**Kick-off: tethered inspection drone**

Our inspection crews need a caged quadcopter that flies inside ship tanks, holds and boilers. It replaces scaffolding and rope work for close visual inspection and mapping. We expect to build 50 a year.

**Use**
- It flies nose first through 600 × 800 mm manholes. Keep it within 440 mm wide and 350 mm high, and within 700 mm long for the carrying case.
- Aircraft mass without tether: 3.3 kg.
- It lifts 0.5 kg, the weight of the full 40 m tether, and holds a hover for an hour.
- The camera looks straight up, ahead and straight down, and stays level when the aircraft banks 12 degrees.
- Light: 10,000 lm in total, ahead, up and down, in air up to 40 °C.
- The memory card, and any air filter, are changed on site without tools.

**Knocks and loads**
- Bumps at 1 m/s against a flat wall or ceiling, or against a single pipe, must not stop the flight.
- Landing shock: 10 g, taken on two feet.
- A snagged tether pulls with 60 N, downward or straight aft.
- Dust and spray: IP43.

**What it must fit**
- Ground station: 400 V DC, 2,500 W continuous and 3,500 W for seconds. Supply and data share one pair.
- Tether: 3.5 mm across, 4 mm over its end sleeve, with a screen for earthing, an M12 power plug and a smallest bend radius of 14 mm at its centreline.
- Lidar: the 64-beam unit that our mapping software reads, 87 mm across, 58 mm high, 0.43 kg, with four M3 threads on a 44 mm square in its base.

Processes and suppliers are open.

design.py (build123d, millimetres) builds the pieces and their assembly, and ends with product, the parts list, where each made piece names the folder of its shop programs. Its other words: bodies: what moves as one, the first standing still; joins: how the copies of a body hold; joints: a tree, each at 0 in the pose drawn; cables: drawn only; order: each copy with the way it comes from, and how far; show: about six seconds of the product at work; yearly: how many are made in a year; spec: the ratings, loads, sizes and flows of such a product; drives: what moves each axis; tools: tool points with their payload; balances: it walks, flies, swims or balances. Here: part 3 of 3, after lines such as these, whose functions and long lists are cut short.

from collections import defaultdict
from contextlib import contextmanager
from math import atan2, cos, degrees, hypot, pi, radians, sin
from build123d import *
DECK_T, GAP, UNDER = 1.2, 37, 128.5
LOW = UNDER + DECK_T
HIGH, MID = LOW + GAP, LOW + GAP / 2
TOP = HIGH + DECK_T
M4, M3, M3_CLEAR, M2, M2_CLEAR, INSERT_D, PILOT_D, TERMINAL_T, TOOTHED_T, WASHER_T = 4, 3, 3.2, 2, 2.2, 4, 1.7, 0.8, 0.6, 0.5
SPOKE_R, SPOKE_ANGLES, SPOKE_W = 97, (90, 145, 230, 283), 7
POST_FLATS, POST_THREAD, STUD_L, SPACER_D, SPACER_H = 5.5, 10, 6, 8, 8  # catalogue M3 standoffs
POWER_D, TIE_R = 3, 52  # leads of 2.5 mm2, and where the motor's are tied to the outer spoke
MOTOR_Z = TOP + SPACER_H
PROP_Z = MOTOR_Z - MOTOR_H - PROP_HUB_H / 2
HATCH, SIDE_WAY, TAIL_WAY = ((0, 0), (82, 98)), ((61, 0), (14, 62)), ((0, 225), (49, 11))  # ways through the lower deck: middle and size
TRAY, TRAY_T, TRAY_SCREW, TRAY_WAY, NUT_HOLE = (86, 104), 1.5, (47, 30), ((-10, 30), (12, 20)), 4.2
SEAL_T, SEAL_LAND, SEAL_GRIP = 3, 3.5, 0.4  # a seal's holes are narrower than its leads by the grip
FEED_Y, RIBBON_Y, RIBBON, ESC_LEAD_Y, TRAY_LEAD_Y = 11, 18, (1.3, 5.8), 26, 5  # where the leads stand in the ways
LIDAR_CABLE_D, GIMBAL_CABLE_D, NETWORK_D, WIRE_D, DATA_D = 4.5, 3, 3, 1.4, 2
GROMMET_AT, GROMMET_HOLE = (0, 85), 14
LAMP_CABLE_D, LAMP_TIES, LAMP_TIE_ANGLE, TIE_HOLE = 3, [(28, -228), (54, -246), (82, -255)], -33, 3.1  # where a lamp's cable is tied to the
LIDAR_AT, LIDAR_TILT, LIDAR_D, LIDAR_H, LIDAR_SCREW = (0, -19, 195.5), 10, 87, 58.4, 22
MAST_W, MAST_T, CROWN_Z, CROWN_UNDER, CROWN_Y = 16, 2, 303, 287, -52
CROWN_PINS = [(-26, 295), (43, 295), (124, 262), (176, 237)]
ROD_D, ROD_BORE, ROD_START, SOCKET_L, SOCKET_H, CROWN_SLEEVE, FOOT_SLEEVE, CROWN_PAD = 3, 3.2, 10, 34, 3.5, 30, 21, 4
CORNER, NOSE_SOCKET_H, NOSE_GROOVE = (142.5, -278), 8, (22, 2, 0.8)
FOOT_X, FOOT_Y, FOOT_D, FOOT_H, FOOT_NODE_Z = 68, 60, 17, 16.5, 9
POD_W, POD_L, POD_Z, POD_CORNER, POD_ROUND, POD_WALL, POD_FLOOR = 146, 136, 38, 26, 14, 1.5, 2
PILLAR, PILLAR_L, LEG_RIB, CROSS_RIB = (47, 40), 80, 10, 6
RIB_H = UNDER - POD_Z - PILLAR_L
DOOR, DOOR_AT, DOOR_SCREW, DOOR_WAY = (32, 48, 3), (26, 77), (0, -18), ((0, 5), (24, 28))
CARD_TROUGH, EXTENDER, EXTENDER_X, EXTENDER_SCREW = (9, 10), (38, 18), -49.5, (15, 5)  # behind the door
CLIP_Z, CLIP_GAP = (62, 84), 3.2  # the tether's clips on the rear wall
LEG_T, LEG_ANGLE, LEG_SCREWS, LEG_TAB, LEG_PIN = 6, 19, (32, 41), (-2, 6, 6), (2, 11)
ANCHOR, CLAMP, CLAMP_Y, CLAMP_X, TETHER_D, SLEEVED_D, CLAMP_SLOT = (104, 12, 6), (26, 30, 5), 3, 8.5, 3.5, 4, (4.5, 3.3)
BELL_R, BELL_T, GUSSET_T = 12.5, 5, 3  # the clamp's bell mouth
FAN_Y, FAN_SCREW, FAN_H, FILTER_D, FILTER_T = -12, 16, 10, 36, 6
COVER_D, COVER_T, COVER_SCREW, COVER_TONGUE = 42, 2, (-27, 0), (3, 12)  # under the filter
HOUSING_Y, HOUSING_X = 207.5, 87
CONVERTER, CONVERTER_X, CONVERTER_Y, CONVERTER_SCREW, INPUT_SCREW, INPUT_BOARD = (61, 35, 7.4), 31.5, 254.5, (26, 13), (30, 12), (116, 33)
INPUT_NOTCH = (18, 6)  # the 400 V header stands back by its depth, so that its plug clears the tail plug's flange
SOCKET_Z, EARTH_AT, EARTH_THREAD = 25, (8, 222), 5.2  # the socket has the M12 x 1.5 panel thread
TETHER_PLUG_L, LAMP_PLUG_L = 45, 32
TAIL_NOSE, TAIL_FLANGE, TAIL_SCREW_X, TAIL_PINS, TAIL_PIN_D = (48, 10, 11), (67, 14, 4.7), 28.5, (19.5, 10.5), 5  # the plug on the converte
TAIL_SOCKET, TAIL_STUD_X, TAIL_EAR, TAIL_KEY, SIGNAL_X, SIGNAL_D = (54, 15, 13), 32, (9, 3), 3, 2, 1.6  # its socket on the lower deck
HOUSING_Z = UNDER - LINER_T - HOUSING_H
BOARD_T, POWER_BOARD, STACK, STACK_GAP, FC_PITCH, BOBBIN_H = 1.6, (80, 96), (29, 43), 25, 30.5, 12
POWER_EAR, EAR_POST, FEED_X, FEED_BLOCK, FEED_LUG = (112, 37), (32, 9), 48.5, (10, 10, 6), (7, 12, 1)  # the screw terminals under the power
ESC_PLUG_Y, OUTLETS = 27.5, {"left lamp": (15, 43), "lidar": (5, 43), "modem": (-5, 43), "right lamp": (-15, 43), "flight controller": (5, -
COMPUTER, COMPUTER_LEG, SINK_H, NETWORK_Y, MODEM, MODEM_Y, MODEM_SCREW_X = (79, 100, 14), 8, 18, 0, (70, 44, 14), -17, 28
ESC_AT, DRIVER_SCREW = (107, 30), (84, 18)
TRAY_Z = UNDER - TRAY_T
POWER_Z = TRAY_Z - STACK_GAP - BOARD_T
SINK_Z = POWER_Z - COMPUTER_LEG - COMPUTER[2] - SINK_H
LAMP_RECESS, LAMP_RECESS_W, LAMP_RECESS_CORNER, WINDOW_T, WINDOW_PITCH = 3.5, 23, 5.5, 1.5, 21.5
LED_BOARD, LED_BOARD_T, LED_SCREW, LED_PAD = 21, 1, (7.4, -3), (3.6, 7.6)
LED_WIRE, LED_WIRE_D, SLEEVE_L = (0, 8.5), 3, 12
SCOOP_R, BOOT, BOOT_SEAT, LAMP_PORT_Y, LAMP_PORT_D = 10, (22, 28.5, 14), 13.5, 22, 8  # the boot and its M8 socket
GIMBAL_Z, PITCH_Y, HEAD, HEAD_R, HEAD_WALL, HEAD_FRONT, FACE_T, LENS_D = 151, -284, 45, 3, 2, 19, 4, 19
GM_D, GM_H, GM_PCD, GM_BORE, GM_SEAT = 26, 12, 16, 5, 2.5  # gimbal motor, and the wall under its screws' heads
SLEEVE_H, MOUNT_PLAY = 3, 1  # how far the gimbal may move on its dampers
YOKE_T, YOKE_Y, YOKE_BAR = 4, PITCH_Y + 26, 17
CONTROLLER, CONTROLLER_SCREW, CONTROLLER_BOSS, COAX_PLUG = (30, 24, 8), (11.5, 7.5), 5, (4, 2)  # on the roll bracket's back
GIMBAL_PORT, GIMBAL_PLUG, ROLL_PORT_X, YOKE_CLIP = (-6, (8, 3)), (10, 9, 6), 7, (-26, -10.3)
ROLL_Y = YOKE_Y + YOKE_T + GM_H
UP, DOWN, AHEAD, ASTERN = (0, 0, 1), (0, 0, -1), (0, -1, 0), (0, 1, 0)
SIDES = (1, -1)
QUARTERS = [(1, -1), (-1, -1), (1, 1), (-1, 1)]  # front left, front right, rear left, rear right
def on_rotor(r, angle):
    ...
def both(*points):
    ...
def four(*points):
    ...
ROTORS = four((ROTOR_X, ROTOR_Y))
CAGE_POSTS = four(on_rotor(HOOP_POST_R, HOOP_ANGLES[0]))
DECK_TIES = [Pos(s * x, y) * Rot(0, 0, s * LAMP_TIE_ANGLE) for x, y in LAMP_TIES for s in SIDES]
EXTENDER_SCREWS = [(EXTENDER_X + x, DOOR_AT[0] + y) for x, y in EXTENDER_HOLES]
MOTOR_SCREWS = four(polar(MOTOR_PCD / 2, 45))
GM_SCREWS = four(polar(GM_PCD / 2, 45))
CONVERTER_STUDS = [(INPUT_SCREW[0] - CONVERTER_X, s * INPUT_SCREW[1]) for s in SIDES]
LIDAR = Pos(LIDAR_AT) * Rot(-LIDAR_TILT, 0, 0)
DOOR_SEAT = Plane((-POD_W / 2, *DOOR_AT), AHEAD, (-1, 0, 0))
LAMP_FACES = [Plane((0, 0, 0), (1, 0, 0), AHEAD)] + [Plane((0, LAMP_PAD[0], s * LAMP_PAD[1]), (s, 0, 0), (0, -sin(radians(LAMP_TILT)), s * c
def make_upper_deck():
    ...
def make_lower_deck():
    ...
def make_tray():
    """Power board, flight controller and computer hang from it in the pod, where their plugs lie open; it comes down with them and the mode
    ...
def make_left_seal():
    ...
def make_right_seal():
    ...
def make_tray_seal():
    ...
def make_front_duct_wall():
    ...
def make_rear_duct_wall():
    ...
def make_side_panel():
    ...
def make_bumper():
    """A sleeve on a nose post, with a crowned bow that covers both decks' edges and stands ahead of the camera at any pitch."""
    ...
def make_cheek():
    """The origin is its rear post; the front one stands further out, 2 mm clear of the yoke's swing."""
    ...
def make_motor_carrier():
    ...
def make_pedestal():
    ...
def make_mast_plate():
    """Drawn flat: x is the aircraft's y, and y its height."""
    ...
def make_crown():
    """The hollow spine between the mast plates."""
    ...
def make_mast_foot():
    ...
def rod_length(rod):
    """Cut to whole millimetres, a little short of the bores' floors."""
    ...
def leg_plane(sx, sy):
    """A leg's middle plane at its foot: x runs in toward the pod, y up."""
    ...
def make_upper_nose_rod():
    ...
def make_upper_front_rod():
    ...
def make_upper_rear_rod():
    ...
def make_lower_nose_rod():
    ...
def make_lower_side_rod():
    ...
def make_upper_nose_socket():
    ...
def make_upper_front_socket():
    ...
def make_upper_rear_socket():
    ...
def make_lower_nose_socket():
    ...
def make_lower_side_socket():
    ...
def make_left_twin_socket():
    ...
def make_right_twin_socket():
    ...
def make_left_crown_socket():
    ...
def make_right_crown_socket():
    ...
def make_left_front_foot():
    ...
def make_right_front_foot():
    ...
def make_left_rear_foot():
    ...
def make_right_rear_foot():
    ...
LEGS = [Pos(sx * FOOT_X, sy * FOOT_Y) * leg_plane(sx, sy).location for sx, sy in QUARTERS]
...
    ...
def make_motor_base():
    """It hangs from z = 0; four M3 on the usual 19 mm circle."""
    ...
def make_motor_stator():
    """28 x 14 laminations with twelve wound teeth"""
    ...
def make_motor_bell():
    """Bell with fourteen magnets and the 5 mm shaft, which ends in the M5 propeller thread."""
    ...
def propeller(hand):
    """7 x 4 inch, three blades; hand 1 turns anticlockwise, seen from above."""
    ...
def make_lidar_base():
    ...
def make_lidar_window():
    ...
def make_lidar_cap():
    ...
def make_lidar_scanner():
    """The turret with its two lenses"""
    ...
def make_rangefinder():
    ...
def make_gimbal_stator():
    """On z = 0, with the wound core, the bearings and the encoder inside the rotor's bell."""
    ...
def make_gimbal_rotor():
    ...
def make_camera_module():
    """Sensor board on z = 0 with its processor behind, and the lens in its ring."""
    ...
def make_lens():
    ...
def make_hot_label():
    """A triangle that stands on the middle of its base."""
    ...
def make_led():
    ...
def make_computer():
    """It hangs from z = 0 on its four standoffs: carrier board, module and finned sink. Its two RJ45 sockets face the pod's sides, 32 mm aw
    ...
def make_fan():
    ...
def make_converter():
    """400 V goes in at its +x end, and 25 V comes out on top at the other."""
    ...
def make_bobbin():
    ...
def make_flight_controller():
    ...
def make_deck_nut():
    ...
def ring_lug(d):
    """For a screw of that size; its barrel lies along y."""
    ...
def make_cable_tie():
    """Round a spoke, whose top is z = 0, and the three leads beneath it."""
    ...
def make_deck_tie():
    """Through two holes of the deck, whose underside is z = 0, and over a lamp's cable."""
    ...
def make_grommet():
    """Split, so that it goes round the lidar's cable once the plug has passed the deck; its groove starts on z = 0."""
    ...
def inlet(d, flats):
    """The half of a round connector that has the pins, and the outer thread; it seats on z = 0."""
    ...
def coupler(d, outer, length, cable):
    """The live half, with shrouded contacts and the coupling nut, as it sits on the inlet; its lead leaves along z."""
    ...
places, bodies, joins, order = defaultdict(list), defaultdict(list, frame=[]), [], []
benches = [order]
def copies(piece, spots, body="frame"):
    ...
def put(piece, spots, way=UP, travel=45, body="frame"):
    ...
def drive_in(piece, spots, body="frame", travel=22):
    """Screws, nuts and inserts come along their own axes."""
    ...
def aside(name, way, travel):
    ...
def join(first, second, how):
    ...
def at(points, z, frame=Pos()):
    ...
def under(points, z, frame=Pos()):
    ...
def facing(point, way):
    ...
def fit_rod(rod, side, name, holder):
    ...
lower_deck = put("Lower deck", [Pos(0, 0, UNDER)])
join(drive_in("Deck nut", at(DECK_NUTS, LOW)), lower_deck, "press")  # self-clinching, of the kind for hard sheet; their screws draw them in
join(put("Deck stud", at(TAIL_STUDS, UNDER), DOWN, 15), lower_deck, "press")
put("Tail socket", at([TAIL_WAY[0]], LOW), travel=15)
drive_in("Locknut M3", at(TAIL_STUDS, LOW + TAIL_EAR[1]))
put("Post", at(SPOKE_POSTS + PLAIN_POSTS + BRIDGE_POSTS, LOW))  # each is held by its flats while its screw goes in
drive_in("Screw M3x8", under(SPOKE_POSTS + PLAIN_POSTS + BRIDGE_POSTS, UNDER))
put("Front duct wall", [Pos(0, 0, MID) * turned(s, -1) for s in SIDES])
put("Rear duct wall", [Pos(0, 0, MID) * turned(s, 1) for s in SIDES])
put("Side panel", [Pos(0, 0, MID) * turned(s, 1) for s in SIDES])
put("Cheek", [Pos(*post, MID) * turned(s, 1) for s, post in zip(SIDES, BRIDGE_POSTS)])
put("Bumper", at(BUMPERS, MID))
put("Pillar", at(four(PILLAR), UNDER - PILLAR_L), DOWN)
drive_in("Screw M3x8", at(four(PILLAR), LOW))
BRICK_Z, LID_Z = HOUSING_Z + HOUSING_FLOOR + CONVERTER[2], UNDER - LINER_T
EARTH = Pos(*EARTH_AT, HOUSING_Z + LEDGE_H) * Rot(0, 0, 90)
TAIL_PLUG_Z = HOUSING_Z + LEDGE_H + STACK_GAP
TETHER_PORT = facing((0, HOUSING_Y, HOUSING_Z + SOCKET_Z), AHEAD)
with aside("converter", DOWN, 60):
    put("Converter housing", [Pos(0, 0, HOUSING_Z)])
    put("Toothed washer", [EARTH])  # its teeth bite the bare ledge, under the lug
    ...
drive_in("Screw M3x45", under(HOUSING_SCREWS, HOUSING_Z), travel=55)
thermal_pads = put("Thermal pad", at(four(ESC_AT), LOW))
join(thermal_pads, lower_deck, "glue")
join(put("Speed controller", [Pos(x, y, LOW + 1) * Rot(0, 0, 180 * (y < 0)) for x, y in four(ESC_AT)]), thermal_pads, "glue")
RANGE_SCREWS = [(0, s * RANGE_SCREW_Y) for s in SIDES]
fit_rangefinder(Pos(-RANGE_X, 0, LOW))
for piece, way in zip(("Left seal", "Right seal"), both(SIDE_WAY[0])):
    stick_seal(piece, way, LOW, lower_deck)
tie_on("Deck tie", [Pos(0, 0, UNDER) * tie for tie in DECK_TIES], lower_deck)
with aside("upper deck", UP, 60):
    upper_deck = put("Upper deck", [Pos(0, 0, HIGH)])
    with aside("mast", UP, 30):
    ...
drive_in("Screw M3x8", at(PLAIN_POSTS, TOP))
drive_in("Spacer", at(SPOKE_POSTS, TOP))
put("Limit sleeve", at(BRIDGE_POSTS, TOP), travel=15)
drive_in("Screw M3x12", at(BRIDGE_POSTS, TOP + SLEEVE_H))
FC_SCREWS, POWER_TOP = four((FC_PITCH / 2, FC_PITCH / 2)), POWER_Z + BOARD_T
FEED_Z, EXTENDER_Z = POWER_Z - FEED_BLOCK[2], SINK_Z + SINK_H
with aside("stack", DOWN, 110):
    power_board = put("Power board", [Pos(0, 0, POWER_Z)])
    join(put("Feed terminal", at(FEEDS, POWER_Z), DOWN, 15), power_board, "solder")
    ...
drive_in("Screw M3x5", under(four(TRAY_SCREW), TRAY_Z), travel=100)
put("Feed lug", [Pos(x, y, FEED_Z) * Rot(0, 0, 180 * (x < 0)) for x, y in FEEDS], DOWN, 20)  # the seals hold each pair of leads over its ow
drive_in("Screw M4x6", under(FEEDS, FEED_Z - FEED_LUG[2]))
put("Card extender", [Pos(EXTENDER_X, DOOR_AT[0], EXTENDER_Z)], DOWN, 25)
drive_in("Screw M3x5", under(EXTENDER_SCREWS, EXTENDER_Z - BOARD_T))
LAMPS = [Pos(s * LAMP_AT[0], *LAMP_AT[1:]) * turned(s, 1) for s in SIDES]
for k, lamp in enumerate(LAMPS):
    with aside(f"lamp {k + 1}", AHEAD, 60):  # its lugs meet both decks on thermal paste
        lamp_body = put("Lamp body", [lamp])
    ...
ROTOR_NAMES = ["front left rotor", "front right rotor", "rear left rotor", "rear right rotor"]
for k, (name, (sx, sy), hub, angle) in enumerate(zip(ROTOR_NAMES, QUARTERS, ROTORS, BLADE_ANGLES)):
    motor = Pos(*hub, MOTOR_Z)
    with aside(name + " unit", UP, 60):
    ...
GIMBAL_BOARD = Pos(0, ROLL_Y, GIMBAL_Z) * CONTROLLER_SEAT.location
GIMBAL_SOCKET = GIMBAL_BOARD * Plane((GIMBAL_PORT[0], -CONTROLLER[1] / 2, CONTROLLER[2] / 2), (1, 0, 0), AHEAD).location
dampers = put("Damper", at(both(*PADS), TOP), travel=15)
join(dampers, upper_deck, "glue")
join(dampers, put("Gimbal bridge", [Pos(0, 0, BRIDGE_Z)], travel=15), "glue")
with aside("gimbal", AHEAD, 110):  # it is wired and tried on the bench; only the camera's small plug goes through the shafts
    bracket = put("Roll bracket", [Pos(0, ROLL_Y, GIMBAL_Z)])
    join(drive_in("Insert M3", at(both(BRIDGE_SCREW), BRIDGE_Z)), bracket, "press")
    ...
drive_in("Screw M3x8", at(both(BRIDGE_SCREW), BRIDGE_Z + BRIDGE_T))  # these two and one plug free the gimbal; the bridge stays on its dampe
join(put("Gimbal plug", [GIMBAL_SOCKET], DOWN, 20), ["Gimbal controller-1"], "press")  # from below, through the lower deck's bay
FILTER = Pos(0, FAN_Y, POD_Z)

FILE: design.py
with aside("pod", DOWN, 100):
    pod = put("Pod", [Pos(0, 0, POD_Z)])
    put("Leg", LEGS, DOWN)
    put("Washer M3", at(LEG_HOLES, POD_Z + RIB_H), travel=100)
    drive_in("Screw M3x16", at(LEG_HOLES, POD_Z + RIB_H + WASHER_T), travel=100)
    join(drive_in("Insert M3", under([COVER_SCREW], 0, FILTER)), pod, "press")
    join(drive_in("Insert M3", at([DOOR_SCREW], 0, DOOR_SEAT.location)), pod, "press")
    benches[-1].append({"put": copies("Card door", [DOOR_SEAT.location]), "path": [[0, 0, -4], [-15, 0, 0]]})
    drive_in("Thumb screw", at([DOOR_SCREW], DOOR[2], DOOR_SEAT.location))
drive_in("Screw M3x18", under(both((PILLAR[0], -PILLAR[1])), POD_Z))
put("Anchor bar", under([(0, PILLAR[1])], POD_Z), DOWN)
drive_in("Screw M3x25", under(both(PILLAR), POD_Z - ANCHOR[2]), travel=30)
put("Anchor cap", under([(0, PILLAR[1])], POD_Z - ANCHOR[2]), DOWN)
drive_in("Thumb screw", under(both((CLAMP_X, PILLAR[1] - CLAMP_Y)), POD_Z - ANCHOR[2] - CLAMP[2]))

# Cage: the rods are bonded in a jig, and each set is screwed on whole
for s, hand in zip(SIDES, ("Left", "Right")):
    for kind, pin, rods in (("twin", CROWN_PINS[0], ("upper nose", "upper front")), ("crown", CROWN_PINS[1], ("upper rear",))):
        with aside(f"{hand} {kind} rods", UP, 40):
            holder = put(f"{hand} {kind} socket", [Pos(s * (MAST_W / 2 + MAST_T), *pin)])
            for rod in rods:
                fit_rod(rod, s, rod.capitalize(), holder)
        drive_in("Screw M3x12", [facing((s * (MAST_W / 2 + MAST_T + CROWN_PAD), *pin), (s, 0, 0))])
    for kind, sy, rods in (("front", -1, ("lower nose", "lower front")), ("rear", 1, ("lower rear",))):
        with aside(f"{hand} {kind} foot rods", DOWN, 40):
            holder = put(f"{hand} {kind} foot", [Pos(s * FOOT_X, sy * FOOT_Y)])
            for rod in rods:
                fit_rod(rod, s, "Lower nose" if "nose" in rod else "Lower side", holder)
        plane = leg_plane(s, sy)
        inboard = plane.z_dir * s * sy
        drive_in("Screw M3x8", [facing(Vector(s * FOOT_X, sy * FOOT_Y) + plane.from_local_coords(LEG_PIN) + inboard * (LEG_T / 2 + 3), inboard)])
for x, y in CAGE_POSTS:  # each is slid in between the hoops, and held until it is screwed
    put("Post", at([(x, y)], LOW), (x, 0, 0), 15)
    drive_in("Screw M3x12", at([(x, y)], TOP + SOCKET_H))
    drive_in("Screw M3x12", under([(x, y)], UNDER - SOCKET_H))
drive_in("Screw M3x16", at(both(CORNER), TOP + NOSE_SOCKET_H))
drive_in("Screw M3x16", under(both(CORNER), UNDER - NOSE_SOCKET_H))
drive_in("Tether plug", [TETHER_PORT])

# The filter goes in last, from below, and is changed without tools
put("Air filter", [FILTER], DOWN, 15)
order.append({"put": copies("Filter cover", [FILTER * Pos(0, 0, -COVER_T)]), "path": [[-COVER_TONGUE[0], 0, 0], [0, 0, -15]]})
drive_in("Thumb screw", under([COVER_SCREW], -COVER_T, FILTER))


def lead(d, colour, *way, shift=(0, 0, 0)):
    """A cable through points on the frame, or (body, point); at each it heads midway between the way from the last and the way to the next."""
    stops = [(p[0], Vector(p[1])) if isinstance(p[0], str) else ("frame", Vector(p)) for p in way]
    spots = [p for _, p in stops]
    legs = [(b - a).normalized() for a, b in zip(spots, spots[1:])]
    headings = [(a + b).normalized() for a, b in zip(legs[:1] + legs, legs + legs[-1:])]
    return {"d": d, "finish": colour + " rubber", "through": [[body, p + Vector(shift), heading] for (body, p), heading in zip(stops, headings)]}


def cores(d, colours, pitch, *way):
    """Wires that run side by side along one way."""
    return [lead(d, colour, *way, shift=Vector(pitch) * (k - (len(colours) - 1) / 2)) for k, colour in enumerate(colours)]


def wire_to_pad(lamp, face, side):
    """The way from behind the lamp's body, through that face's sleeve, to one of its LED board's pads."""
    way = [(side * 0.5, LED_WIRE[1], depth) for depth in (LAMP_RECESS + SLEEVE_L + 1, 9, LAMP_RECESS - LED_BOARD_T)] + [(side * 1.8, 8.2, 1.1), (side * LED_PAD[0], LED_PAD[1], 2.1)]
    return [tuple((lamp * LAMP_FACES[face].location * Pos(x, y, -depth)).position) for x, y, depth in way]


def on_body(lamp, *points):
    return [tuple((lamp * Pos(p)).position) for p in points]


def outlet(name):
    """The first two points of a lead from that socket of the power board."""
    x, y = OUTLETS[name]
    return (x, y, POWER_TOP + 7), (x, y, POWER_TOP + 13)


def up_through(side, y, dx=0):
    """A lead's way up through that side's seal."""
    return [(side * (SIDE_WAY[0][0] + dx), y, z) for z in (UNDER - 2, LOW + 1, LOW + SEAL_T + 2)]


# Rails
#   400 V, 2.6 A in hover, 6.3 A rated, 8.1 A at peak: ground station, tether, its shrouded 12 A plug, socket, input board (12.5 A fuse,
#     filter, bleeder), two converters. The station gives 400 V only while it senses the bleeder at a safe voltage, and ramps it up,
#     so there is no inrush and a parted plug is dead. The tether's screen earths the converter housing, on a screw of its own.
#   25 V, 140 A: two 70 A converters share it. Each pole of each has a 100 A contact of the tail plug, two wires of 2.5 mm2 and an 85 A screw
#     terminal on the power board. It feeds four 40 A speed controllers (an XT60 each; three leads to each motor, cooled by its propeller;
#     no brakes, no encoders), which measure their current and hold it to 30 A; and, each through a fuse and a two-pin XH plug, two 2.4 A
#     lamp drivers (three LEDs in series each), lidar and computer (with its fan, the card extender and the camera).
#     With these 6 A, hover takes 41 A; the rotors' rating 98 A, for 60 N of thrust; their peak 126 A, for 73 N.
#   12 V, 1 A of 3, yellow leads on three-pin PH plugs: step-down on the power board, for modem and gimbal controller (both motors and their encoders).
#   5 V, 0.6 A of 3, violet lead on a four-pin GH plug: step-down on the power board, for the flight controller and, through it, both rangefinders.
#   No plug fits an outlet of another voltage.
# Data: two Y1 capacitors and a broadband transformer on the input board couple the tether's pair to the modem; Ethernet joins modem, computer
#   and lidar; the flight controller commands the speed controllers, lamp drivers and gimbal.
# Heat: of a lamp's 43 W, 19 leave as light. The rest goes out by its fins (0.3 to 0.4 W/K in the drift of flight) and by its lugs into both
#   decks (0.23 to 0.3 W/K): 35 to 45 K, so full light holds in air of 35 C. Its driver reads the thermistor on its body through the lamp's
#   four-core cable; in hotter air, and on the ground, it turns the current down to keep the body under 80 C.
#   The camera's 2.5 W leave by its metal face and the shell: 9 to 13 K/W, or 23 to 32 K.
# Stop: the station's latching stop button cuts the 400 V; on loss of data the flight controller lands and disarms. There is no battery.
CHANNEL = (108, 124, 172, 192)  # the leads lie one above another between two duct walls
PAIR, PAIR_12V, PAIR_5V, PHASES, POLES = ("red", "black"), ("yellow", "black"), ("violet", "black"), ("red", "blue", "black"), ("orange", "blue")
CLAMP_Z, FLOOR_Z, PORT_Z, CLIP_Y = POD_Z - ANCHOR[2] + CLAMP_SLOT[1] / 2, TETHER_D / 2, HOUSING_Z + SOCKET_Z, POD_L / 2 + SLEEVED_D / 2 + 0.2
PLUG_Z, FC_Z, COMPUTER_Z = POWER_TOP + 4.5, POWER_TOP + BOBBIN_H + 3.2, POWER_Z - COMPUTER_LEG - COMPUTER[2] / 2
MODEM_BACK, MODEM_Z, BELL_Y = MODEM_Y + MODEM[1] / 2, UNDER + MODEM[2] / 2, PILLAR[1] - CLAMP_Y - CLAMP[1] / 2
INPUT_Z, INPUT_PITCH, WAY_X, LOOP_Y = BRICK_Z + SPACER_H + BOARD_T + 4.5, 7.62, SIDE_WAY[0][0], COMPUTER[1] / 2 + 9
PIN_Y, SOCKET_TOP, BARREL_Z = TAIL_WAY[0][1], LOW + TAIL_SOCKET[2], FEED_Z - FEED_LUG[2] + FEED_LUG[1]
PORT_Y, PORT_LOW, PORT_SIDE = ROLL_Y + YOKE_T + CONTROLLER_BOSS + CONTROLLER[2] / 2, *[(GIMBAL_BOARD * Pos(0, -CONTROLLER[1] / k)).position.Z for k in (2, 6)]
GIMBAL_FORK, (TRAY_X, TRAY_Y) = (-48, -6, 119), TRAY_WAY[0]  # in the pod the gimbal's cable forks into supply, control and video
BOARD_X, PLUG_RUN = POWER_BOARD[0] / 2, 11  # a lead runs straight this far, for its plug
TETHER_ON_FLOOR = [(34, -19), (-6, 0), (-56, 5), (-158, 5), (-242, -18), (-297, -53), (-314, -86), (-303, -127), (-253, -197), (-206, -249), (-156, -281), (-101, -310), (-46, -348), (-20, -385), (-15, -417)]
TO_MOTOR = [(ESC_AT[0], 43, 139), (ESC_AT[0], 45, 147), (107, 57, 159), (109, 72, 170), *[(*on_rotor(r, SPOKE_ANGLES[-1]), MOTOR_Z - POWER_D / 2) for r in (64, 58, TIE_R, 40, 16)]]
TO_LIDAR = [*up_through(1, NETWORK_Y), (WAY_X, 5, 149), (58, 18, 160), (46, 38, 162), (22, 60, 163), (10, 72, 157), (2, 83, 157),
            (*GROMMET_AT, HIGH - 2), (*GROMMET_AT, TOP + 2), (0, 79, 184), (0, 62, 191), tuple((LIDAR * Pos(0, 56, 7)).position)]
TO_NETWORK = [(WAY_X + 3, NETWORK_Y, 102), (WAY_X - 1, NETWORK_Y, COMPUTER_Z + 5), (50, NETWORK_Y, COMPUTER_Z), (COMPUTER[0] / 2, NETWORK_Y, COMPUTER_Z)]
cables = [
    lead(TETHER_D, "#e6d42e", (0, BELL_Y, CLAMP_Z), (4, BELL_Y - 12, CLAMP_Z - 1.5), (17, BELL_Y - 17, 27), (48, 12, 15), (72, 8, 7), (68, -14, 3), *[(x, y, FLOOR_Z) for x, y in TETHER_ON_FLOOR]),
    # From the plug the sleeved tether runs under the spine, down the pod's clips and through the clamp
    lead(SLEEVED_D, "black", (0, HOUSING_Y - TETHER_PLUG_L, PORT_Z), (0, 130, PORT_Z + 2), (0, 96, PORT_Z), (0, 76, 104), *[(0, CLIP_Y, z) for z in (CLIP_Z[1] + 3, *CLIP_Z[::-1], 54)], (0, 66, 40), (0, BELL_Y + CLAMP[1] + 2, CLAMP_Z), (0, BELL_Y + CLAMP[1] - 2, CLAMP_Z), (0, BELL_Y, CLAMP_Z)),
    lead(2.2, "green and yellow", (0, 215.5, PORT_Z - 3), (-3, 220, PORT_Z - 3), (-11, 222, 106), (-10, 222, 100), tuple((EARTH * Pos(0, 10, TOOTHED_T + 1.8)).position)),
    lead(DATA_D, "white", (-54, CONVERTER_Y, INPUT_Z + 1), (-52, 250, 120), (-38, 240, 118), (-26, 233, 117), (-23.3, 225, 116), (-19, 219.5, 116.5), (-9, 219.5, 118), (-2, 223, 117.5), (0, PIN_Y, TAIL_PLUG_Z)),
    # The line's lead has a loop of 130 mm, on which the tray comes down
    lead(DATA_D, "white", (0, PIN_Y, SOCKET_TOP), (0, PIN_Y - 3, SOCKET_TOP + 5), (0, 214, SOCKET_TOP + 2), (0, 206, 137), *[(0, y, 136) for y in CHANNEL[::-1]],
         (0, 70, 136), (4, 45, 140), (0, 20, 152), (-14, -10, 156), (0, -28, 156), (22, -14, 156), (29, 14, 149), (24, 24, 138), (20, 12, MODEM_Z), (20, MODEM_BACK, MODEM_Z)),
    lead(LIDAR_CABLE_D, "black", *TO_NETWORK[::-1], (WAY_X + 1, NETWORK_Y, 116), *TO_LIDAR),
    *cores(WIRE_D, PAIR, (WIRE_D, 0, 0), *outlet("lidar"), (9, 34, 123), (20, 14, 125), (30, 1, 123), (48, 0, 117), (WAY_X - 2, NETWORK_Y, 121), *TO_LIDAR),  # they join the lidar's cable in its sleeve
    *cores(WIRE_D, PAIR, (2, 0, 0), *outlet("computer"), (-15, -50, 119), (-15, -LOOP_Y, 110), (-15, -LOOP_Y, COMPUTER_Z + 6), (-15, -COMPUTER[1] / 2, COMPUTER_Z)),
    *cores(WIRE_D, PAIR_12V, (WIRE_D, 0, 0), *outlet("modem"), (-7, 34, 119), *[(TRAY_X, TRAY_Y - TRAY_LEAD_Y, z) for z in (TRAY_Z - 3, UNDER, UNDER + SEAL_T + 1)], (-6, 20, MODEM_Z + 2), (0, 13, MODEM_Z), (0, MODEM_BACK, MODEM_Z)),
    lead(NETWORK_D, "grey", (-20, MODEM_BACK, MODEM_Z), (-20, 18, MODEM_Z + 1), (-15, 29, 140), *[(TRAY_X, TRAY_Y + TRAY_LEAD_Y, z) for z in (UNDER + SEAL_T + 2, UNDER, TRAY_Z - 2)],
         (-15, 31, 116), (-30, 23, 114), (-45, 14, 114), (-57, 3, 112), *[(-x, y, z) for x, y, z in TO_NETWORK]),
    lead(0.3, "orange", (-COMPUTER[0] / 2, DOOR_AT[0], COMPUTER_Z), (-45, DOOR_AT[0], COMPUTER_Z), (-50, DOOR_AT[0], EXTENDER_Z + 2), (EXTENDER_X - 4, DOOR_AT[0], EXTENDER_Z + 1)),  # flat
    lead(1.5, "grey", (6, -18, FC_Z), (10, -30, 120), (16, -50, 118), (16, -LOOP_Y, 108), (16, -LOOP_Y, COMPUTER_Z + 6), (16, -COMPUTER[1] / 2, COMPUTER_Z)),
    *cores(1.2, PAIR_12V, (0, 1.3, 0), (20, FAN_Y, SINK_Z - 3), (31, FAN_Y, SINK_Z - 2), (35, FAN_Y, SINK_Z + 8), (35, FAN_Y, SINK_Z + SINK_H)),
    *cores(1, PAIR_5V, (1.25, 0, 0), *outlet("flight controller"), (3, -35, 120), (0, -26, FC_Z), (0, -18, FC_Z)),
    *cores(WIRE_D, PAIR_12V, (WIRE_D, 0, 0), *outlet("gimbal"), (-10, -36, 121), (-27, -24, 124), (-39, -12, 123), GIMBAL_FORK),
    lead(1.5, "grey", (-6, -18, FC_Z), (-10, -26, 119), (-22, -25, 121), (-36, -12, 120), GIMBAL_FORK),
    lead(1.5, "grey", GIMBAL_FORK, (-37, -14, 116), (-25, -30, 116), (-10, -49, 123), (2, -57, 118), (6, -LOOP_Y, 106), (6, -LOOP_Y, COMPUTER_Z + 6), (6, -COMPUTER[1] / 2, COMPUTER_Z)),
    lead(GIMBAL_CABLE_D, "grey", GIMBAL_FORK, (-57, -2, 120), *up_through(-1, 0), (-57, -5, 148), (-42, -26, 150), (-20, -54, 147), (-5, -84, 143), *[(0, -y, 141) for y in CHANNEL], (0, -202, 141), (5, -213, 139),
         tuple((GIMBAL_SOCKET * Pos(0, GIMBAL_PLUG[1] / 2 + 1.5, GIMBAL_PLUG[2] / 2)).position)),
    *cores(0.9, (*PHASES, "grey"), (1, 0, 0), (-ROLL_PORT_X, PORT_Y, PORT_LOW), (-ROLL_PORT_X, PORT_Y, 136), (-4, -236, 132), (0, ROLL_Y - 2, 134), (0, ROLL_Y - 2, GIMBAL_Z - GM_D / 2)),  # roll motor and its encoder
    *cores(0.7, (*PHASES, "grey"), (0, 0.5, 0.5), (-CONTROLLER[0] / 2, PORT_Y, PORT_SIDE), (-22, PORT_Y, PORT_SIDE), (-30, -233, 150), (-32, -241, 147), (-28, -248, 141),
           *[("yoke", (YOKE_CLIP[0], y, GIMBAL_Z + YOKE_CLIP[1])) for y in (YOKE_Y + YOKE_T + 1, YOKE_Y - 1)],
           ("yoke", (-30, YOKE_Y - 11, 137)), ("yoke", (-32.5, PITCH_Y + 5, 134)), ("yoke", (-32.5, PITCH_Y, 138))),  # pitch motor and its encoder, with a loop for the roll
    lead(1.2, "black", (CONTROLLER[0] / 2, PORT_Y, PORT_SIDE), (19, PORT_Y - 1, PORT_SIDE), (19, -234.5, PORT_SIDE + 1), (12, -235.5, 150), (4, -235.3, GIMBAL_Z), (0, ROLL_Y + 3, GIMBAL_Z), ("yoke", (0, YOKE_Y + 3, GIMBAL_Z)), ("yoke", (-4.5, YOKE_Y - 1.5, GIMBAL_Z)), ("yoke", (-24, YOKE_Y - 2, 152)),
         ("yoke", (-31, YOKE_Y - 6, GIMBAL_Z)), ("yoke", (-36.5, PITCH_Y + 13, GIMBAL_Z)), ("yoke", (-37.5, PITCH_Y + 4, GIMBAL_Z)), ("yoke", (-34, PITCH_Y, GIMBAL_Z)), ("head", (-24, PITCH_Y, GIMBAL_Z)), ("head", (-9, PITCH_Y, GIMBAL_Z))),  # the camera's micro-coax
]
for s, colour in zip(SIDES, POLES):
    y, end, plug = CONVERTER_Y + s * INPUT_PITCH / 2, CONVERTER_X + CONVERTER[0] / 2, INPUT_BOARD[0] / 2
    cables += [
        lead(2.2, colour, (-s * 1.5, 215.5, PORT_Z), (-s * 3, 222, PORT_Z), *[(-s * INPUT_PITCH / 2, CONVERTER_Y - INPUT_BOARD[1] / 2 + INPUT_NOTCH[1] - run, INPUT_Z) for run in (PLUG_RUN, 0)]),
        lead(2.2, colour, (plug, y, INPUT_Z - 1), (plug + PLUG_RUN, y, INPUT_Z - 1), (74, y, 107), (72, y, 98), (end, y, BRICK_Z - 4)),
        lead(2.2, colour, (plug, y, INPUT_Z + 1), (plug + PLUG_RUN, y, INPUT_Z + 1), (72, y + 2, 120), *[(x, v + 1.2 * s, 122) for x, v in ((58, 267), (44, 267), (22, 261), (-46, 261), (-56, 259))], (-70, 256 + 2 * s, 115), (-72, 2 * CONVERTER_Y - y, 100), (-end, 2 * CONVERTER_Y - y, BRICK_Z - 4)),
    ]
    for k in range(4):  # two leads a pole: plus to the rear terminal, minus to the front one
        x, y, twin, z = TAIL_PINS[k // 2], FEED_Y * SIDES[k // 2], SIDES[k % 2] * POWER_D / 2, 139 + 3.2 * (2 * k + (s < 0))
        cables += [
            lead(POWER_D, PAIR[k // 2], (s * (18 - 3.3 * k), 250, BRICK_Z + 1.5), (s * (x + twin), 238, BRICK_Z + 2), (s * (x + twin / 2), PIN_Y + 3 + twin, 106), *[(s * x, PIN_Y + twin, h) for h in (114, TAIL_PLUG_Z)]),
            lead(POWER_D, PAIR[k // 2], (s * x, PIN_Y + twin, SOCKET_TOP), (s * x * 0.9, PIN_Y + twin - 2, SOCKET_TOP + 7 + 2 * k), (s * x * 0.45, 212, z / 2 + 75), (0, 201, z), *[(0, v, z) for v in CHANNEL[::-1]],
                 (s * 9, 84, z), (s * 18, 58, z), (s * 32, 36, z / 2 + 74), (s * (51 + twin), y + 5, 144 + twin), *up_through(s, y, twin)[::-1], (s * (WAY_X + twin), y, BARREL_Z)),
        ]
for sx, sy in QUARTERS:
    for colour, k in zip(PAIR, SIDES):
        pin, twin = 3.6 * k * sx, -k * sx * sy * POWER_D / 2
        cables.append(lead(POWER_D, colour, *[(sx * (BOARD_X + run), sy * ESC_PLUG_Y + pin, PLUG_Z) for run in (0, PLUG_RUN)], (sx * (WAY_X + twin - 1), sy * ESC_LEAD_Y + pin / 2, PLUG_Z + 8), *up_through(sx, sy * ESC_LEAD_Y, twin),
                           (sx * 68, sy * 33 + pin / 2, 144), (sx * 83, sy * 36 + pin, 140), (sx * 98.5, sy * 35 + pin, 134.5)))
    cables.append(lead(1.2, "white", (sx * 18, sy * 6.5, FC_Z), (sx * 26, sy * 14, 120), (sx * 42, sy * 20, 121), (sx * 56, sy * (RIBBON_Y + 2.2), 121), *up_through(sx, sy * (RIBBON_Y + 2.2)),
                       (sx * 68, sy * 18, 142), (sx * 88, sy * 17, 145), (sx * 104, sy * 26, 144), (sx * ESC_AT[0], sy * ESC_AT[1], 139)))
    cables += cores(POWER_D, PHASES, (POWER_D * sx, 0, 0), *[(sx * x, sy * y, z) for x, y, z in TO_MOTOR])
for s, lamp, name in zip(SIDES, LAMPS, ("left lamp", "right lamp")):
    z, tied = 150 + 2 * s, [tuple((tie * Pos(s * u, 0, LOW + LAMP_CABLE_D / 2)).position) for tie in DECK_TIES[s < 0::2] for u in (-4, 0, 4)]
    cables += [
        *cores(WIRE_D, PAIR, (0, WIRE_D, 0), *outlet(name), (s * 22, 34, 120), (s * 42, 18, 118), (s * 56, RIBBON_Y - 1.2, 120), *up_through(s, RIBBON_Y - 1.2), (s * 66, 15, 145), (s * 76, 14, 149), (s * 88, 14, 150), (s * 92, 14, 156)),
        lead(1.2, "white", (s * 18, 4, FC_Z), (s * 24, 9, 121), (s * 30, 16, 122), (s * 42, 18.5, 123), (s * 56, RIBBON_Y + 0.9, 122), *up_through(s, RIBBON_Y + 0.9), (s * 68, 14, 147), (s * 80, 4, 151), (s * 86, -3, 158)),
        *cores(1, ("red", "black", "blue", "white"), (0, 1.05, 0), (s * 18, -1, FC_Z), (s * 28, -5, 121), (s * 42, -16, 124), (s * 55, 0.7 - RIBBON_Y, 122), *up_through(s, 0.7 - RIBBON_Y), (s * 68, -14, 142), (s * 82, -8, 145), (s * 108, 0, MID), (s * 122, 0, MID + s * 8.5)),
        lead(LAMP_CABLE_D, "black", (s * 92, -14, 156), (s * 84, -13, 147), (s * 58, -22, 152), (s * 18, -66, 157), *[(0, -y, z) for y in CHANNEL], (s * 3, -207, z - 3), (s * 15, -219, 136), *tied, (s * 96, -263, 136), *on_body(lamp, (-BOOT[0] / 2 - LAMP_PLUG_L - 8, LAMP_PORT_Y, 0), (-BOOT[0] / 2 - LAMP_PLUG_L, LAMP_PORT_Y, 0))),
        *cores(0.6, PAIR, (0, 0, 0.7), *on_body(lamp, (-1, 19, -3), (-3, 19, -8.5), (-11, 18, -8.5), (-14.3, 17, -4), (-14.3, 15.5, 0))),
    ]
    plus, minus = [[wire_to_pad(lamp, face, side) for face in range(len(LAMP_FACES))] for side in SIDES]
    cables += [  # the three LEDs in series, from the socket and back to it
        lead(0.8, "red", *on_body(lamp, (-3, LAMP_PORT_Y, 1.5), (0, 23, 5)), *plus[1]),
        lead(0.8, "black", *minus[1][::-1], *on_body(lamp, (0, 23, 11)), *plus[0]),
        lead(0.8, "black", *minus[0][::-1], *on_body(lamp, (1, 18.5, 5), (1.5, 21, -6)), *plus[2]),
        lead(0.8, "black", *minus[2][::-1], *on_body(lamp, (0, 23.5, -5), (-3, LAMP_PORT_Y, -1.5))),
    ]

if __name__ == "__main__":
    def placed(name, shape):
        return [spot * shape for spot in places[name]]

    assembly = Compound(children=[
        *placed("Lower deck", make_lower_deck()),  # Lower deck
        *placed("Deck nut", make_deck_nut()),  # Deck nut
        *placed("Deck stud", ring(M3, 0, 0, 10)),  # Deck stud
        *placed("Tail socket", make_tail_socket()),  # Tail socket
        *placed("Post", standoff(GAP)),  # Post
        *placed("Screw M3x8", cap_screw(3, 8)),  # Screw M3x8
        *placed("Front duct wall", make_front_duct_wall()),  # Front duct wall
        *placed("Rear duct wall", make_rear_duct_wall()),  # Rear duct wall
        *placed("Side panel", make_side_panel()),  # Side panel
        *placed("Cheek", make_cheek()),  # Cheek
        *placed("Bumper", make_bumper()),  # Bumper
        *placed("Pillar", standoff(PILLAR_L)),  # Pillar
        *placed("Converter housing", make_converter_housing()),  # Converter housing
        *placed("Earth lug", ring_lug(M3)),  # Earth lug
        *placed("Toothed washer", ring(6, M3_CLEAR, 0, TOOTHED_T)),  # Toothed washer
        *placed("Earth screw", cap_screw(3, 6)),  # Earth screw
        *placed("Screw M3x5", cap_screw(3, 5)),  # Screw M3x5
        *placed("Converter", make_converter()),  # Converter
        *placed("Screw M3x10", cap_screw(3, 10)),  # Screw M3x10
        *placed("Spacer", make_spacer()),  # Spacer
        *placed("Board standoff", standoff(SPACER_H, stud=True)),  # Board standoff
        *placed("Stack standoff", standoff(STACK_GAP, stud=True)),  # Stack standoff
        *placed("Limit sleeve", ring(6, M3_CLEAR, 0, SLEEVE_H)),  # Limit sleeve
        *placed("Input board", make_input_board()),  # Input board
        *placed("Screw M3x16", cap_screw(3, 16)),  # Screw M3x16
        *placed("Tether socket", inlet(12, 15)),  # Tether socket
        *placed("Tail plug", make_tail_plug()),  # Tail plug
        *placed("Gasket", make_gasket()),  # Gasket
        *placed("Liner", make_liner()),  # Liner
        *placed("Screw M3x45", cap_screw(3, 45)),  # Screw M3x45
        *placed("Power board", make_power_board()),  # Power board

        *placed("Feed terminal", make_feed_terminal()),  # Feed terminal
        *placed("Feed lug", make_feed_lug()),  # Feed lug
        *placed("Screw M4x6", cap_screw(4, 6)),  # Screw M4x6
        *placed("Soft mount", make_bobbin()),  # Soft mount
        *placed("Locknut M3", locknut(3, 5.5, 2.4, 4)),  # Locknut M3
        *placed("Flight controller", make_flight_controller()),  # Flight controller
        *placed("Screw M3x6", cap_screw(3, 6)),  # Screw M3x6
        *placed("Tray", make_tray()),  # Tray
        *placed("Tray seal", make_tray_seal()),  # Tray seal
        *placed("Left seal", make_left_seal()),  # Left seal
        *placed("Right seal", make_right_seal()),  # Right seal
        *placed("Computer", make_computer()),  # Computer
        *placed("Card extender", make_card_extender()),  # Card extender
        *placed("Thermal pad", module((17, 36, 1))),  # Thermal pad
        *placed("Speed controller", module((17, 36, 6), plugs=[(0, 0), (0, 13)])),  # Speed controller
        *placed("Gimbal controller", make_gimbal_controller()),  # Gimbal controller
        *placed("Gimbal plug", make_gimbal_plug()),  # Gimbal plug
        *placed("Rangefinder", make_rangefinder()),  # Rangefinder
        *placed("Rangefinder lens", ring(15, 0, 0, 2)),  # Rangefinder lens
        *placed("Upper deck", make_upper_deck()),  # Upper deck
        *placed("Grommet", make_grommet()),  # Grommet
        *placed("Mast plate", make_mast_plate()),  # Mast plate
        *placed("Mast pin", standoff(MAST_W)),  # Mast pin
        *placed("Crown", make_crown()),  # Crown
        *placed("Mast foot", make_mast_foot()),  # Mast foot
        *placed("Insert M3", ring(INSERT_D, M3, -4, 0)),  # Insert M3
        *placed("Pedestal", make_pedestal()),  # Pedestal
        *placed("Lidar base", make_lidar_base()),  # Lidar base
        *placed("Lidar window", make_lidar_window()),  # Lidar window
        *placed("Lidar cap", make_lidar_cap()),  # Lidar cap
        *placed("Lidar scanner", make_lidar_scanner()),  # Lidar scanner
        *placed("Lamp driver", module((24, 44, 9), [(0, s * DRIVER_SCREW[1]) for s in SIDES], at=(8, 0), plugs=[(8, -14), (8, 14)])),  # Lamp driver
        *placed("Lamp body", make_lamp_body()),  # Lamp body
        *placed("Lamp sensor", ring_lug(M2)),  # Lamp sensor
        *placed("Screw M2x4", cap_screw(2, 4)),  # Screw M2x4
        *placed("Wire sleeve", ring(LED_WIRE_D - 0.05, 2, -SLEEVE_L, 0)),  # Wire sleeve
        *placed("LED board", make_led_board()),  # LED board
        *placed("LED", make_led()),  # LED
        *placed("Lamp window", make_lamp_window()),  # Lamp window
        *placed("Window screw", cap_screw(2, 5)),  # Window screw
        *placed("Lamp boot", make_lamp_boot()),  # Lamp boot
        *placed("Hot label", make_hot_label()),  # Hot label
        *placed("Screw M2x6", cap_screw(2, 6)),  # Screw M2x6
        *placed("Lamp socket", inlet(LAMP_PORT_D, 9)),  # Lamp socket
        *placed("Lamp plug", coupler(LAMP_PORT_D, 10, LAMP_PLUG_L, LAMP_CABLE_D)),  # Lamp plug
        *placed("Motor carrier", make_motor_carrier()),  # Motor carrier
        *placed("Motor base", make_motor_base()),  # Motor base
        *placed("Motor stator", make_motor_stator()),  # Motor stator
        *placed("Motor bearing", ring(11, 5.06, 0, 5)),  # Motor bearing
        *placed("Motor bell", make_motor_bell()),  # Motor bell
        *placed("Cable tie", make_cable_tie()),  # Cable tie
        *placed("Deck tie", make_deck_tie()),  # Deck tie
        *placed("Propeller CW", propeller(-1)),  # Propeller CW
        *placed("Locknut M5", locknut(5, 8, 4.7, 6.2)),  # Locknut M5
        *placed("Propeller CCW", propeller(1)),  # Propeller CCW
        *placed("Screw M3x25", cap_screw(3, 25)),  # Screw M3x25
        *placed("Damper", make_damper()),  # Damper
        *placed("Roll bracket", make_roll_bracket()),  # Roll bracket
        *placed("Gimbal stator", make_gimbal_stator()),  # Gimbal stator
        *placed("Gimbal rotor", make_gimbal_rotor()),  # Gimbal rotor
        *placed("Screw M2x5", cap_screw(2, 5)),  # Screw M2x5
        *placed("Yoke", make_yoke()),  # Yoke
        *placed("Camera shell", make_camera_shell()),  # Camera shell
        *placed("Camera face", make_camera_face()),  # Camera face
        *placed("Camera module", make_camera_module()),  # Camera module
        *placed("Camera lens", make_lens()),  # Camera lens
        *placed("Tapping screw", make_tapping_screw()),  # Tapping screw
        *placed("Camera cap", make_camera_cap()),  # Camera cap
        *placed("Gimbal bridge", make_gimbal_bridge()),  # Gimbal bridge
        *placed("Pod", make_pod()),  # Pod
        *placed("Leg", make_leg()),  # Leg
        *placed("Washer M3", ring(7, M3_CLEAR, 0, WASHER_T)),  # Washer M3
        *placed("Air filter", make_air_filter()),  # Air filter
        *placed("Filter cover", make_filter_cover()),  # Filter cover
        *placed("Card door", make_card_door()),  # Card door
        *placed("Thumb screw", make_thumb_screw()),  # Thumb screw
        *placed("Fan", make_fan()),  # Fan
        *placed("Screw M3x18", cap_screw(3, 18)),  # Screw M3x18
        *placed("Modem", make_modem()),  # Modem
        *placed("Anchor bar", make_anchor_bar()),  # Anchor bar
        *placed("Anchor cap", make_anchor_cap()),  # Anchor cap
        *placed("Left twin socket", make_left_twin_socket()),  # Left twin socket
        *placed("Upper nose rod", make_upper_nose_rod()),  # Upper nose rod
        *placed("Upper nose socket", make_upper_nose_socket()),  # Upper nose socket
        *placed("Upper front rod", make_upper_front_rod()),  # Upper front rod
        *placed("Upper front socket", make_upper_front_socket()),  # Upper front socket
        *placed("Screw M3x12", cap_screw(3, 12)),  # Screw M3x12
        *placed("Left crown socket", make_left_crown_socket()),  # Left crown socket
        *placed("Upper rear rod", make_upper_rear_rod()),  # Upper rear rod
        *placed("Upper rear socket", make_upper_rear_socket()),  # Upper rear socket
        *placed("Left front foot", make_left_front_foot()),  # Left front foot
        *placed("Lower nose rod", make_lower_nose_rod()),  # Lower nose rod
        *placed("Lower nose socket", make_lower_nose_socket()),  # Lower nose socket
        *placed("Lower side rod", make_lower_side_rod()),  # Lower side rod
        *placed("Lower side socket", make_lower_side_socket()),  # Lower side socket
        *placed("Left rear foot", make_left_rear_foot()),  # Left rear foot
        *placed("Right twin socket", make_right_twin_socket()),  # Right twin socket
        *placed("Right crown socket", make_right_crown_socket()),  # Right crown socket
        *placed("Right front foot", make_right_front_foot()),  # Right front foot
        *placed("Right rear foot", make_right_rear_foot()),  # Right rear foot
        *placed("Tether plug", coupler(12, 16, TETHER_PLUG_L, SLEEVED_D)),  # Tether plug
    ])


def made(name, material, finish):
    return {name: {"folder": name.lower().replace(" ", "_"), "material": material, "finish": finish}}


def tapped(points, d, z0, z1, male=False, fine=None):
    pitch = fine or {2: 0.4, 3: 0.5, 4: 0.7, 5: 0.8, 8: 1, 12: 1.5}[d]
    return [{"male": male, "d": d, "pitch": pitch, "from": [x, y, z0], "to": [x, y, z1]} for x, y in points]


def unit(name, finish, material, grams, threads=None):
    return {"bought": name, "finish": finish, "material": material, "grams": grams, **({"threads": threads} if threads else {})}


def bought_standoff(name, length, grams, stud=False):
    depth = min(POST_THREAD, length - 1.5)
    if length < 2 * depth and not stud:
        threads = tapped([(0, 0)], 3, 0, length)
    else:
        threads = tapped([(0, 0)], 3, length, length - depth) + (tapped([(0, 0)], 3, -STUD_L, 0, male=True) if stud else tapped([(0, 0)], 3, 0, depth))
    return unit(f"{name} standoff M3 x {length}, " + ("male and female" if stud else "female"), BLACK_METAL, ALUMINIUM, grams, threads)


def bought_rod(rod):
    """Stock rod of 11 g/m, which its supplier cuts to length."""
    return unit(f"pultruded carbon-fibre rod {ROD_D} x {rod_length(rod)}, solid, in epoxy", BLACK, "carbon fibre", round(0.011 * rod_length(rod), 1))


# A pair of hoops, reckoned 9 wide to be on the safe side, gives about 1100 N/mm and bows sideways from 520 N, at half its yield stress; a post reaches the blades, 5.6 away, after 2.8 J; a bump at 1 m/s brings 1.85 J
LAMINATE, HARD_ALUMINIUM, NYLON, ALUMINIUM = "phenolic laminate", "aluminium 7075-T6", "PA12", "aluminium 6061-T6"
BLACK, GRAPHITE, GREY, RED = "#1b1b1d plastic", "#2a2b2d plastic", "#44464d plastic", "#b3161c anodised aluminium"
BLACK_METAL, PCB = "#1d1d20 anodised aluminium", "#15452b plastic"
MOTOR = "brushless outrunner motor 2814 1100 rpm/V 25 V 750 W"
LIDAR_UNIT = "64-beam lidar with brushless scan motor 24 V 18 W"
GIMBAL_MOTOR = "brushless gimbal motor 2204 12 V 3 W with hollow shaft, two bearings and magnetic encoder"
RANGEFINDER = "laser rangefinder 40 m 5 V 0.7 W"
CAMERA_UNIT = "4K camera module with wide lens and inertial sensor 5 V 2.5 W"
pieces = {}
for names, material, finish in [
    (["Upper deck", "Lower deck"], HARD_ALUMINIUM, "#2a2b2d anodised aluminium"),
    (["Tray", "Motor carrier", "Mast plate", "Gimbal bridge"], LAMINATE, GRAPHITE),
    (["Front duct wall", "Rear duct wall", "Side panel", "Crown", "Mast foot", "Pod", "Card door", "Filter cover", "Anchor cap", "Lamp boot", "Roll bracket", "Yoke"], NYLON, BLACK),
    (["Left front foot", "Right front foot", "Left rear foot", "Right rear foot"], NYLON, BLACK),
    (["Upper nose socket", "Upper front socket", "Upper rear socket", "Lower nose socket", "Lower side socket", "Pedestal", "Cheek"], NYLON, GRAPHITE),
    (["Left twin socket", "Right twin socket", "Left crown socket", "Right crown socket"], NYLON, GRAPHITE),
    (["Bumper", "Camera shell", "Camera cap"], NYLON, GREY),
    (["Camera face"], ALUMINIUM, "#44464d anodised aluminium"),
    (["Converter housing", "Anchor bar"], ALUMINIUM, BLACK_METAL),
    (["Lamp body", "Leg"], ALUMINIUM, RED),
    (["Lamp window"], "PC", "clear"),
    (["Liner"], "PC V0", BLACK),
    (["Damper", "Gasket", "Air filter", "Left seal", "Right seal", "Tray seal"], "foam", "black rubber"),
    (["Power board", "Input board"], "FR4", PCB),
    (["LED board"], "FR4", "white plastic"),
]:
    for name in names:
        pieces |= made(name, material, finish)
# Against the rotors' shaking every machine screw but the earth's has a nylon locking patch
pieces |= {f"Screw {size}": {"bought": f"ISO4762 {size}", "finish": "blackened steel"} for size in ("M3x5", "M3x6", "M3x8", "M3x10", "M3x12", "M3x16", "M3x18", "M3x25", "M3x45", "M2x4", "M2x5", "M2x6")}
pieces |= {
    "Window screw": {"bought": "ISO4762 M2x5", "finish": "stainless steel"},
    "Earth screw": {"bought": "ISO4762 M3x6", "finish": "zinc steel"},
    "Screw M4x6": {"bought": "ISO4762 M4x6", "finish": "zinc steel"},
    "Deck nut": {"bought": "CLINCH M3"},
    "Deck stud": {"bought": "STUD M3x10"},
    "Washer M3": {"bought": "ISO7089 M3"},
    "Thumb screw": unit("knurled thumb screw DIN 464 M3 x 10", "blackened steel", "steel C45", 3.7, tapped([(0, 0)], 3, -10, 0, male=True)),
    "Post": bought_standoff("hexagon", GAP, 2.3),
    "Pillar": bought_standoff("hexagon", PILLAR_L, 5.3),
    "Mast pin": bought_standoff("hexagon", MAST_W, 0.9),
    "Board standoff": bought_standoff("hexagon", SPACER_H, 0.6, stud=True),
    "Stack standoff": bought_standoff("hexagon", STACK_GAP, 1.7, stud=True),
    "Spacer": bought_standoff("round, two flats,", SPACER_H, 1, stud=True),
    "Upper nose rod": bought_rod("upper nose"),
    "Upper front rod": bought_rod("upper front"),
    "Upper rear rod": bought_rod("upper rear"),
    "Lower nose rod": bought_rod("lower nose"),
    "Lower side rod": bought_rod("lower front"),
    "Limit sleeve": unit("plain spacer 6 x 3.2 x 3", BLACK_METAL, ALUMINIUM, 0.2),
    "Tapping screw": {"bought": "TAPPING 2.2x6.5", "finish": "blackened steel"},
    "Insert M3": {"bought": "INSERT M3x4"},
    "Locknut M3": {"bought": "ISO10511 M3"},
    "Locknut M5": {"bought": "ISO7040 M5", "finish": "blackened steel"},
    "Motor base": unit(MOTOR, BLACK_METAL, ALUMINIUM, 10, tapped(MOTOR_SCREWS, 3, 0, -5)),
    "Motor stator": unit(MOTOR, "copper", "copper", 42),
    "Motor bearing": unit(MOTOR, "steel", "bearing steel 100Cr6", 2),
    "Motor bell": unit(MOTOR, BLACK_METAL, "steel C45", 34, tapped([(0, 0)], 5, -45, -35, male=True)),
    "Propeller CW": unit("propeller 7 x 4 inch, three blades, clockwise", BLACK, "PA6-GF30", 8),
    "Propeller CCW": unit("propeller 7 x 4 inch, three blades, anticlockwise", BLACK, "PA6-GF30", 8),
    "Lidar base": unit(LIDAR_UNIT, "aluminium", ALUMINIUM, 215, tapped(four((LIDAR_SCREW, LIDAR_SCREW)), 3, 0, 6)),
    "Lidar window": unit(LIDAR_UNIT, "#08080a plastic", "PC", 12),
    "Lidar cap": unit(LIDAR_UNIT, "aluminium", ALUMINIUM, 48),
    "Lidar scanner": unit(LIDAR_UNIT, BLACK, ALUMINIUM, 155),
    "Rangefinder": unit(RANGEFINDER, BLACK, "ABS", 20, tapped(RANGE_SCREWS, 3, 0, 6)),
    "Rangefinder lens": unit(RANGEFINDER, "#8fc3d9 plastic", "acrylic", 0.5),
    "Gimbal stator": unit(GIMBAL_MOTOR, BLACK_METAL, ALUMINIUM, 15, tapped(GM_SCREWS, 2, 0, 4)),
    "Gimbal rotor": unit(GIMBAL_MOTOR, BLACK_METAL, ALUMINIUM, 10, tapped(GM_SCREWS, 2, GM_H, GM_H - 3.2)),
    "Camera module": unit(CAMERA_UNIT, "blackened steel", ALUMINIUM, 30),
    "Camera lens": unit(CAMERA_UNIT, "#120c18 plastic", "glass", 1),
    "LED": unit("white power LED 7 x 7 mm 6 V 15 W 2100 lm", "#f2cf3c plastic", "silicone", 0.3),
    "Hot label": unit("self-adhesive hot-surface warning sign, 12 mm, good to 120 C", "#f2cf3c plastic", "PC", 0.02),
    "Computer": unit("mapping computer with heat sink and 512 GB card, wide input 25 V 20 W, conformal coated", PCB, ALUMINIUM, 240,
                     tapped(four(STACK), 3, 0, -7) + tapped(FAN_SCREWS, 3, SINK_Z - POWER_Z, SINK_Z - POWER_Z + 8) + tapped(EXTENDER_SCREWS, 3, EXTENDER_Z - POWER_Z, EXTENDER_Z - POWER_Z + 5)),
    "Flight controller": unit("flight controller 30.5 mm 5 V 1.5 W, conformal coated", PCB, "FR4", 12),
    "Soft mount": unit("rubber standoff M3 7 x 12, male and female", "black rubber", "steel C45", 1.2, tapped([(0, 0)], 3, -6, 0, male=True) + tapped([(0, 0)], 3, BOBBIN_H, BOBBIN_H - 5)),
    "Speed controller": unit("brushless speed controller 25 V 40 A with current limit, conformal coated", "#1c3f77 plastic", "FR4", 14),
    "Thermal pad": unit("adhesive thermal pad 17 x 36 x 1", "grey plastic", "acrylic", 1.5),
    "Gimbal controller": unit("two-axis gimbal controller 12 V 1 W with camera pass-through, potted", BLACK, "FR4", 10),
    "Lamp driver": unit("dimmable constant-current LED driver 25 V 2.4 A with thermistor input, potted", BLACK, ALUMINIUM, 22, tapped([(0, s * DRIVER_SCREW[1]) for s in SIDES], 3, 0, 5)),
    "Modem": unit("power-line modem with Ethernet switch 12 V 4 W, conformal coated", PCB, "FR4", 55, tapped(both((MODEM_SCREW_X, 0)), 3, 0, 6)),
    "Fan": unit("fan 40 x 40 x 10 12 V 1 W", BLACK, "PBT-GF30", 15),
    "Converter": unit("isolated 16:1 bus converter 400 V to 25 V 1750 W, current-sharing, with thermal cut-out", "aluminium", ALUMINIUM, 70, tapped(four(CONVERTER_SCREW) + CONVERTER_STUDS, 3, 0, CONVERTER[2])),
    "Tail plug": unit("keyed blind-mate plug with four shrouded 5 mm contacts 60 V 100 A and two for signals", BLACK, "PA6-GF30", 18),
    "Tail socket": unit("keyed blind-mate socket with four floating 5 mm pins 60 V 100 A and two for signals", BLACK, "PA6-GF30", 18),
    "Feed terminal": unit("board screw terminal M4 85 A, REDCUBE WP-THRBU", "tin", "brass C360", 3.5, tapped([(0, 0)], 4, -FEED_BLOCK[2], 0)),
    "Feed lug": unit("crimp ring terminal M4 for 6 mm2, angled, with insulated barrel", "tin", "copper", 2),
    "Gimbal plug": unit("keyed angled plug with twelve contacts 30 V 1.5 A", BLACK, "PA6", 1),
    "Card extender": unit("microSD extension board with flat lead, conformal coated", PCB, "FR4", 3),
    "Earth lug": unit("crimp ring terminal M3", "tin", "copper", 0.5),
    "Toothed washer": unit("toothed lock washer DIN 6798 A 3.2", "zinc steel", "spring steel", 0.1),
    "Lamp sensor": unit("NTC thermistor 10k in a ring lug M2", "tin", "copper", 0.3),
    "Cable tie": unit("cable tie 2.5 x 100", BLACK, "PA6", 0.2),
    "Deck tie": unit("cable tie 2.5 x 60", BLACK, "PA6", 0.1),
    "Grommet": unit("split rubber grommet, bore 8, for a 14 mm hole", "black rubber", "rubber CR", 0.6),
    "Wire sleeve": unit("silicone insulating bush 3 x 2 x 12", "black rubber", "silicone", 0.05),
    "Tether socket": unit("keyed M12 power inlet with pins 630 V 12 A IP67", "blackened steel", "brass C360", 12, tapped([(0, 0)], 12, -8, 0, male=True) + tapped([(0, 0)], 12, 11, 3, male=True, fine=1)),
    "Tether plug": unit("keyed M12 power plug with shrouded female contacts 630 V 12 A IP67", BLACK, "PA6", 16, tapped([(0, 0)], 12, 4.5, 11.5, fine=1)),
    "Lamp socket": unit("keyed M8 inlet with four pins 30 V 4 A IP67", "blackened steel", "brass C360", 3, tapped([(0, 0)], 8, 11, 3, male=True, fine=1)),
    "Lamp plug": unit("keyed M8 plug with four female contacts 30 V 4 A IP67", BLACK, "PA6", 4, tapped([(0, 0)], 8, 4.5, 11.5, fine=1)),
}

product = {
    "name": "Tethered caged inspection quadcopter",
    "yearly": 50,
    "pieces": pieces,
    "bodies": dict(bodies),
    "joins": joins,
    "joints": [
        *[{"name": name, "type": "hinge", "on": "frame", "moves": name, "at": [*hub, PROP_Z], "axis": UP} for name, hub in zip(ROTOR_NAMES, ROTORS)],
        {"name": "camera roll", "type": "hinge", "on": "frame", "moves": "yoke", "at": [0, ROLL_Y - GM_H / 2, GIMBAL_Z], "axis": ASTERN, "range": [-15, 15]},  # enough to level the view in flight; the stops lie 5 degrees further on
        {"name": "camera pitch", "type": "hinge", "on": "yoke", "moves": "head", "at": [-(HEAD + GM_H) / 2, PITCH_Y, GIMBAL_Z], "axis": [-1, 0, 0], "range": [-90, 90]},
        {"name": "lidar scan", "type": "hinge", "on": "frame", "moves": "scanner", "at": (LIDAR * Pos(0, 0, 20)).position, "axis": Plane(LIDAR).z_dir},
    ],
    # 1100 rpm/V is 8.7 mN m/A: 0.2 N m at 23 A, 0.26 at its limit of 30 A; 21,000 rpm under load
    "drives": [
        *[{"joint": name, "by": [f"Motor base-{k + 1}", f"Motor bell-{k + 1}"], "rated": 0.2, "peak": 0.26, "speed": 126000} for k, name in enumerate(ROTOR_NAMES)],
        {"joint": "camera roll", "by": ["Gimbal stator-1", "Gimbal rotor-1"], "rated": 0.03, "peak": 0.045, "speed": 60},
        {"joint": "camera pitch", "by": ["Gimbal stator-2", "Gimbal rotor-2"], "rated": 0.03, "peak": 0.045, "speed": 60},
        # The lidar turns its scanner by itself; the torques are estimates
        {"joint": "lidar scan", "by": ["Lidar base-1", "Lidar scanner-1"], "rated": 0.01, "peak": 0.02, "speed": 7200},
    ],
    "tools": [
        {"on": "Camera module-1", "at": [0, PITCH_Y - HEAD_FRONT - FACE_T, GIMBAL_Z], "payload_kg": 0},
        {"on": "Anchor bar-1", "at": [0, BELL_Y, CLAMP_Z], "payload_kg": 0.5},
    ],
    "balances": True,
    "cables": cables,
    "order": order,
    "show": [
        {"light": True, "seconds": 0.5},
        *[
            {"move": {**{name: sx * sy * 1080 * k for name, (sx, sy) in zip(ROTOR_NAMES, QUARTERS)}, "lidar scan": 720 * k, "camera pitch": pitch, "camera roll": roll}, "seconds": 1.2, "steady": True}
            for k, (pitch, roll) in enumerate([(85, 0), (-85, 0), (0, 14), (0, -14), (0, 0)], 1)
        ],
    ],
    # The 400 V room is sealed. The pod's ways are sealed, its inlet filtered, its outlets hooded and its floor drained. What lies in the open waist is coated or potted
    "spec": {"size": [392, 603, 303], "grams": 3300, "volts": 400, "watts": 2500, "ip": 43,
             "loads": [  # a tether that snags below, and behind
                 {"on": "Anchor cap-1", "newtons": 60, "way": DOWN, "at": [0, BELL_Y - BELL_R, CLAMP_Z - SLEEVED_D / 2 - BELL_R]},
                 {"on": "Anchor cap-1", "newtons": 60, "way": ASTERN, "at": [0, BELL_Y, CLAMP_Z - SLEEVED_D / 2 - 2 * BELL_R]}]},
}
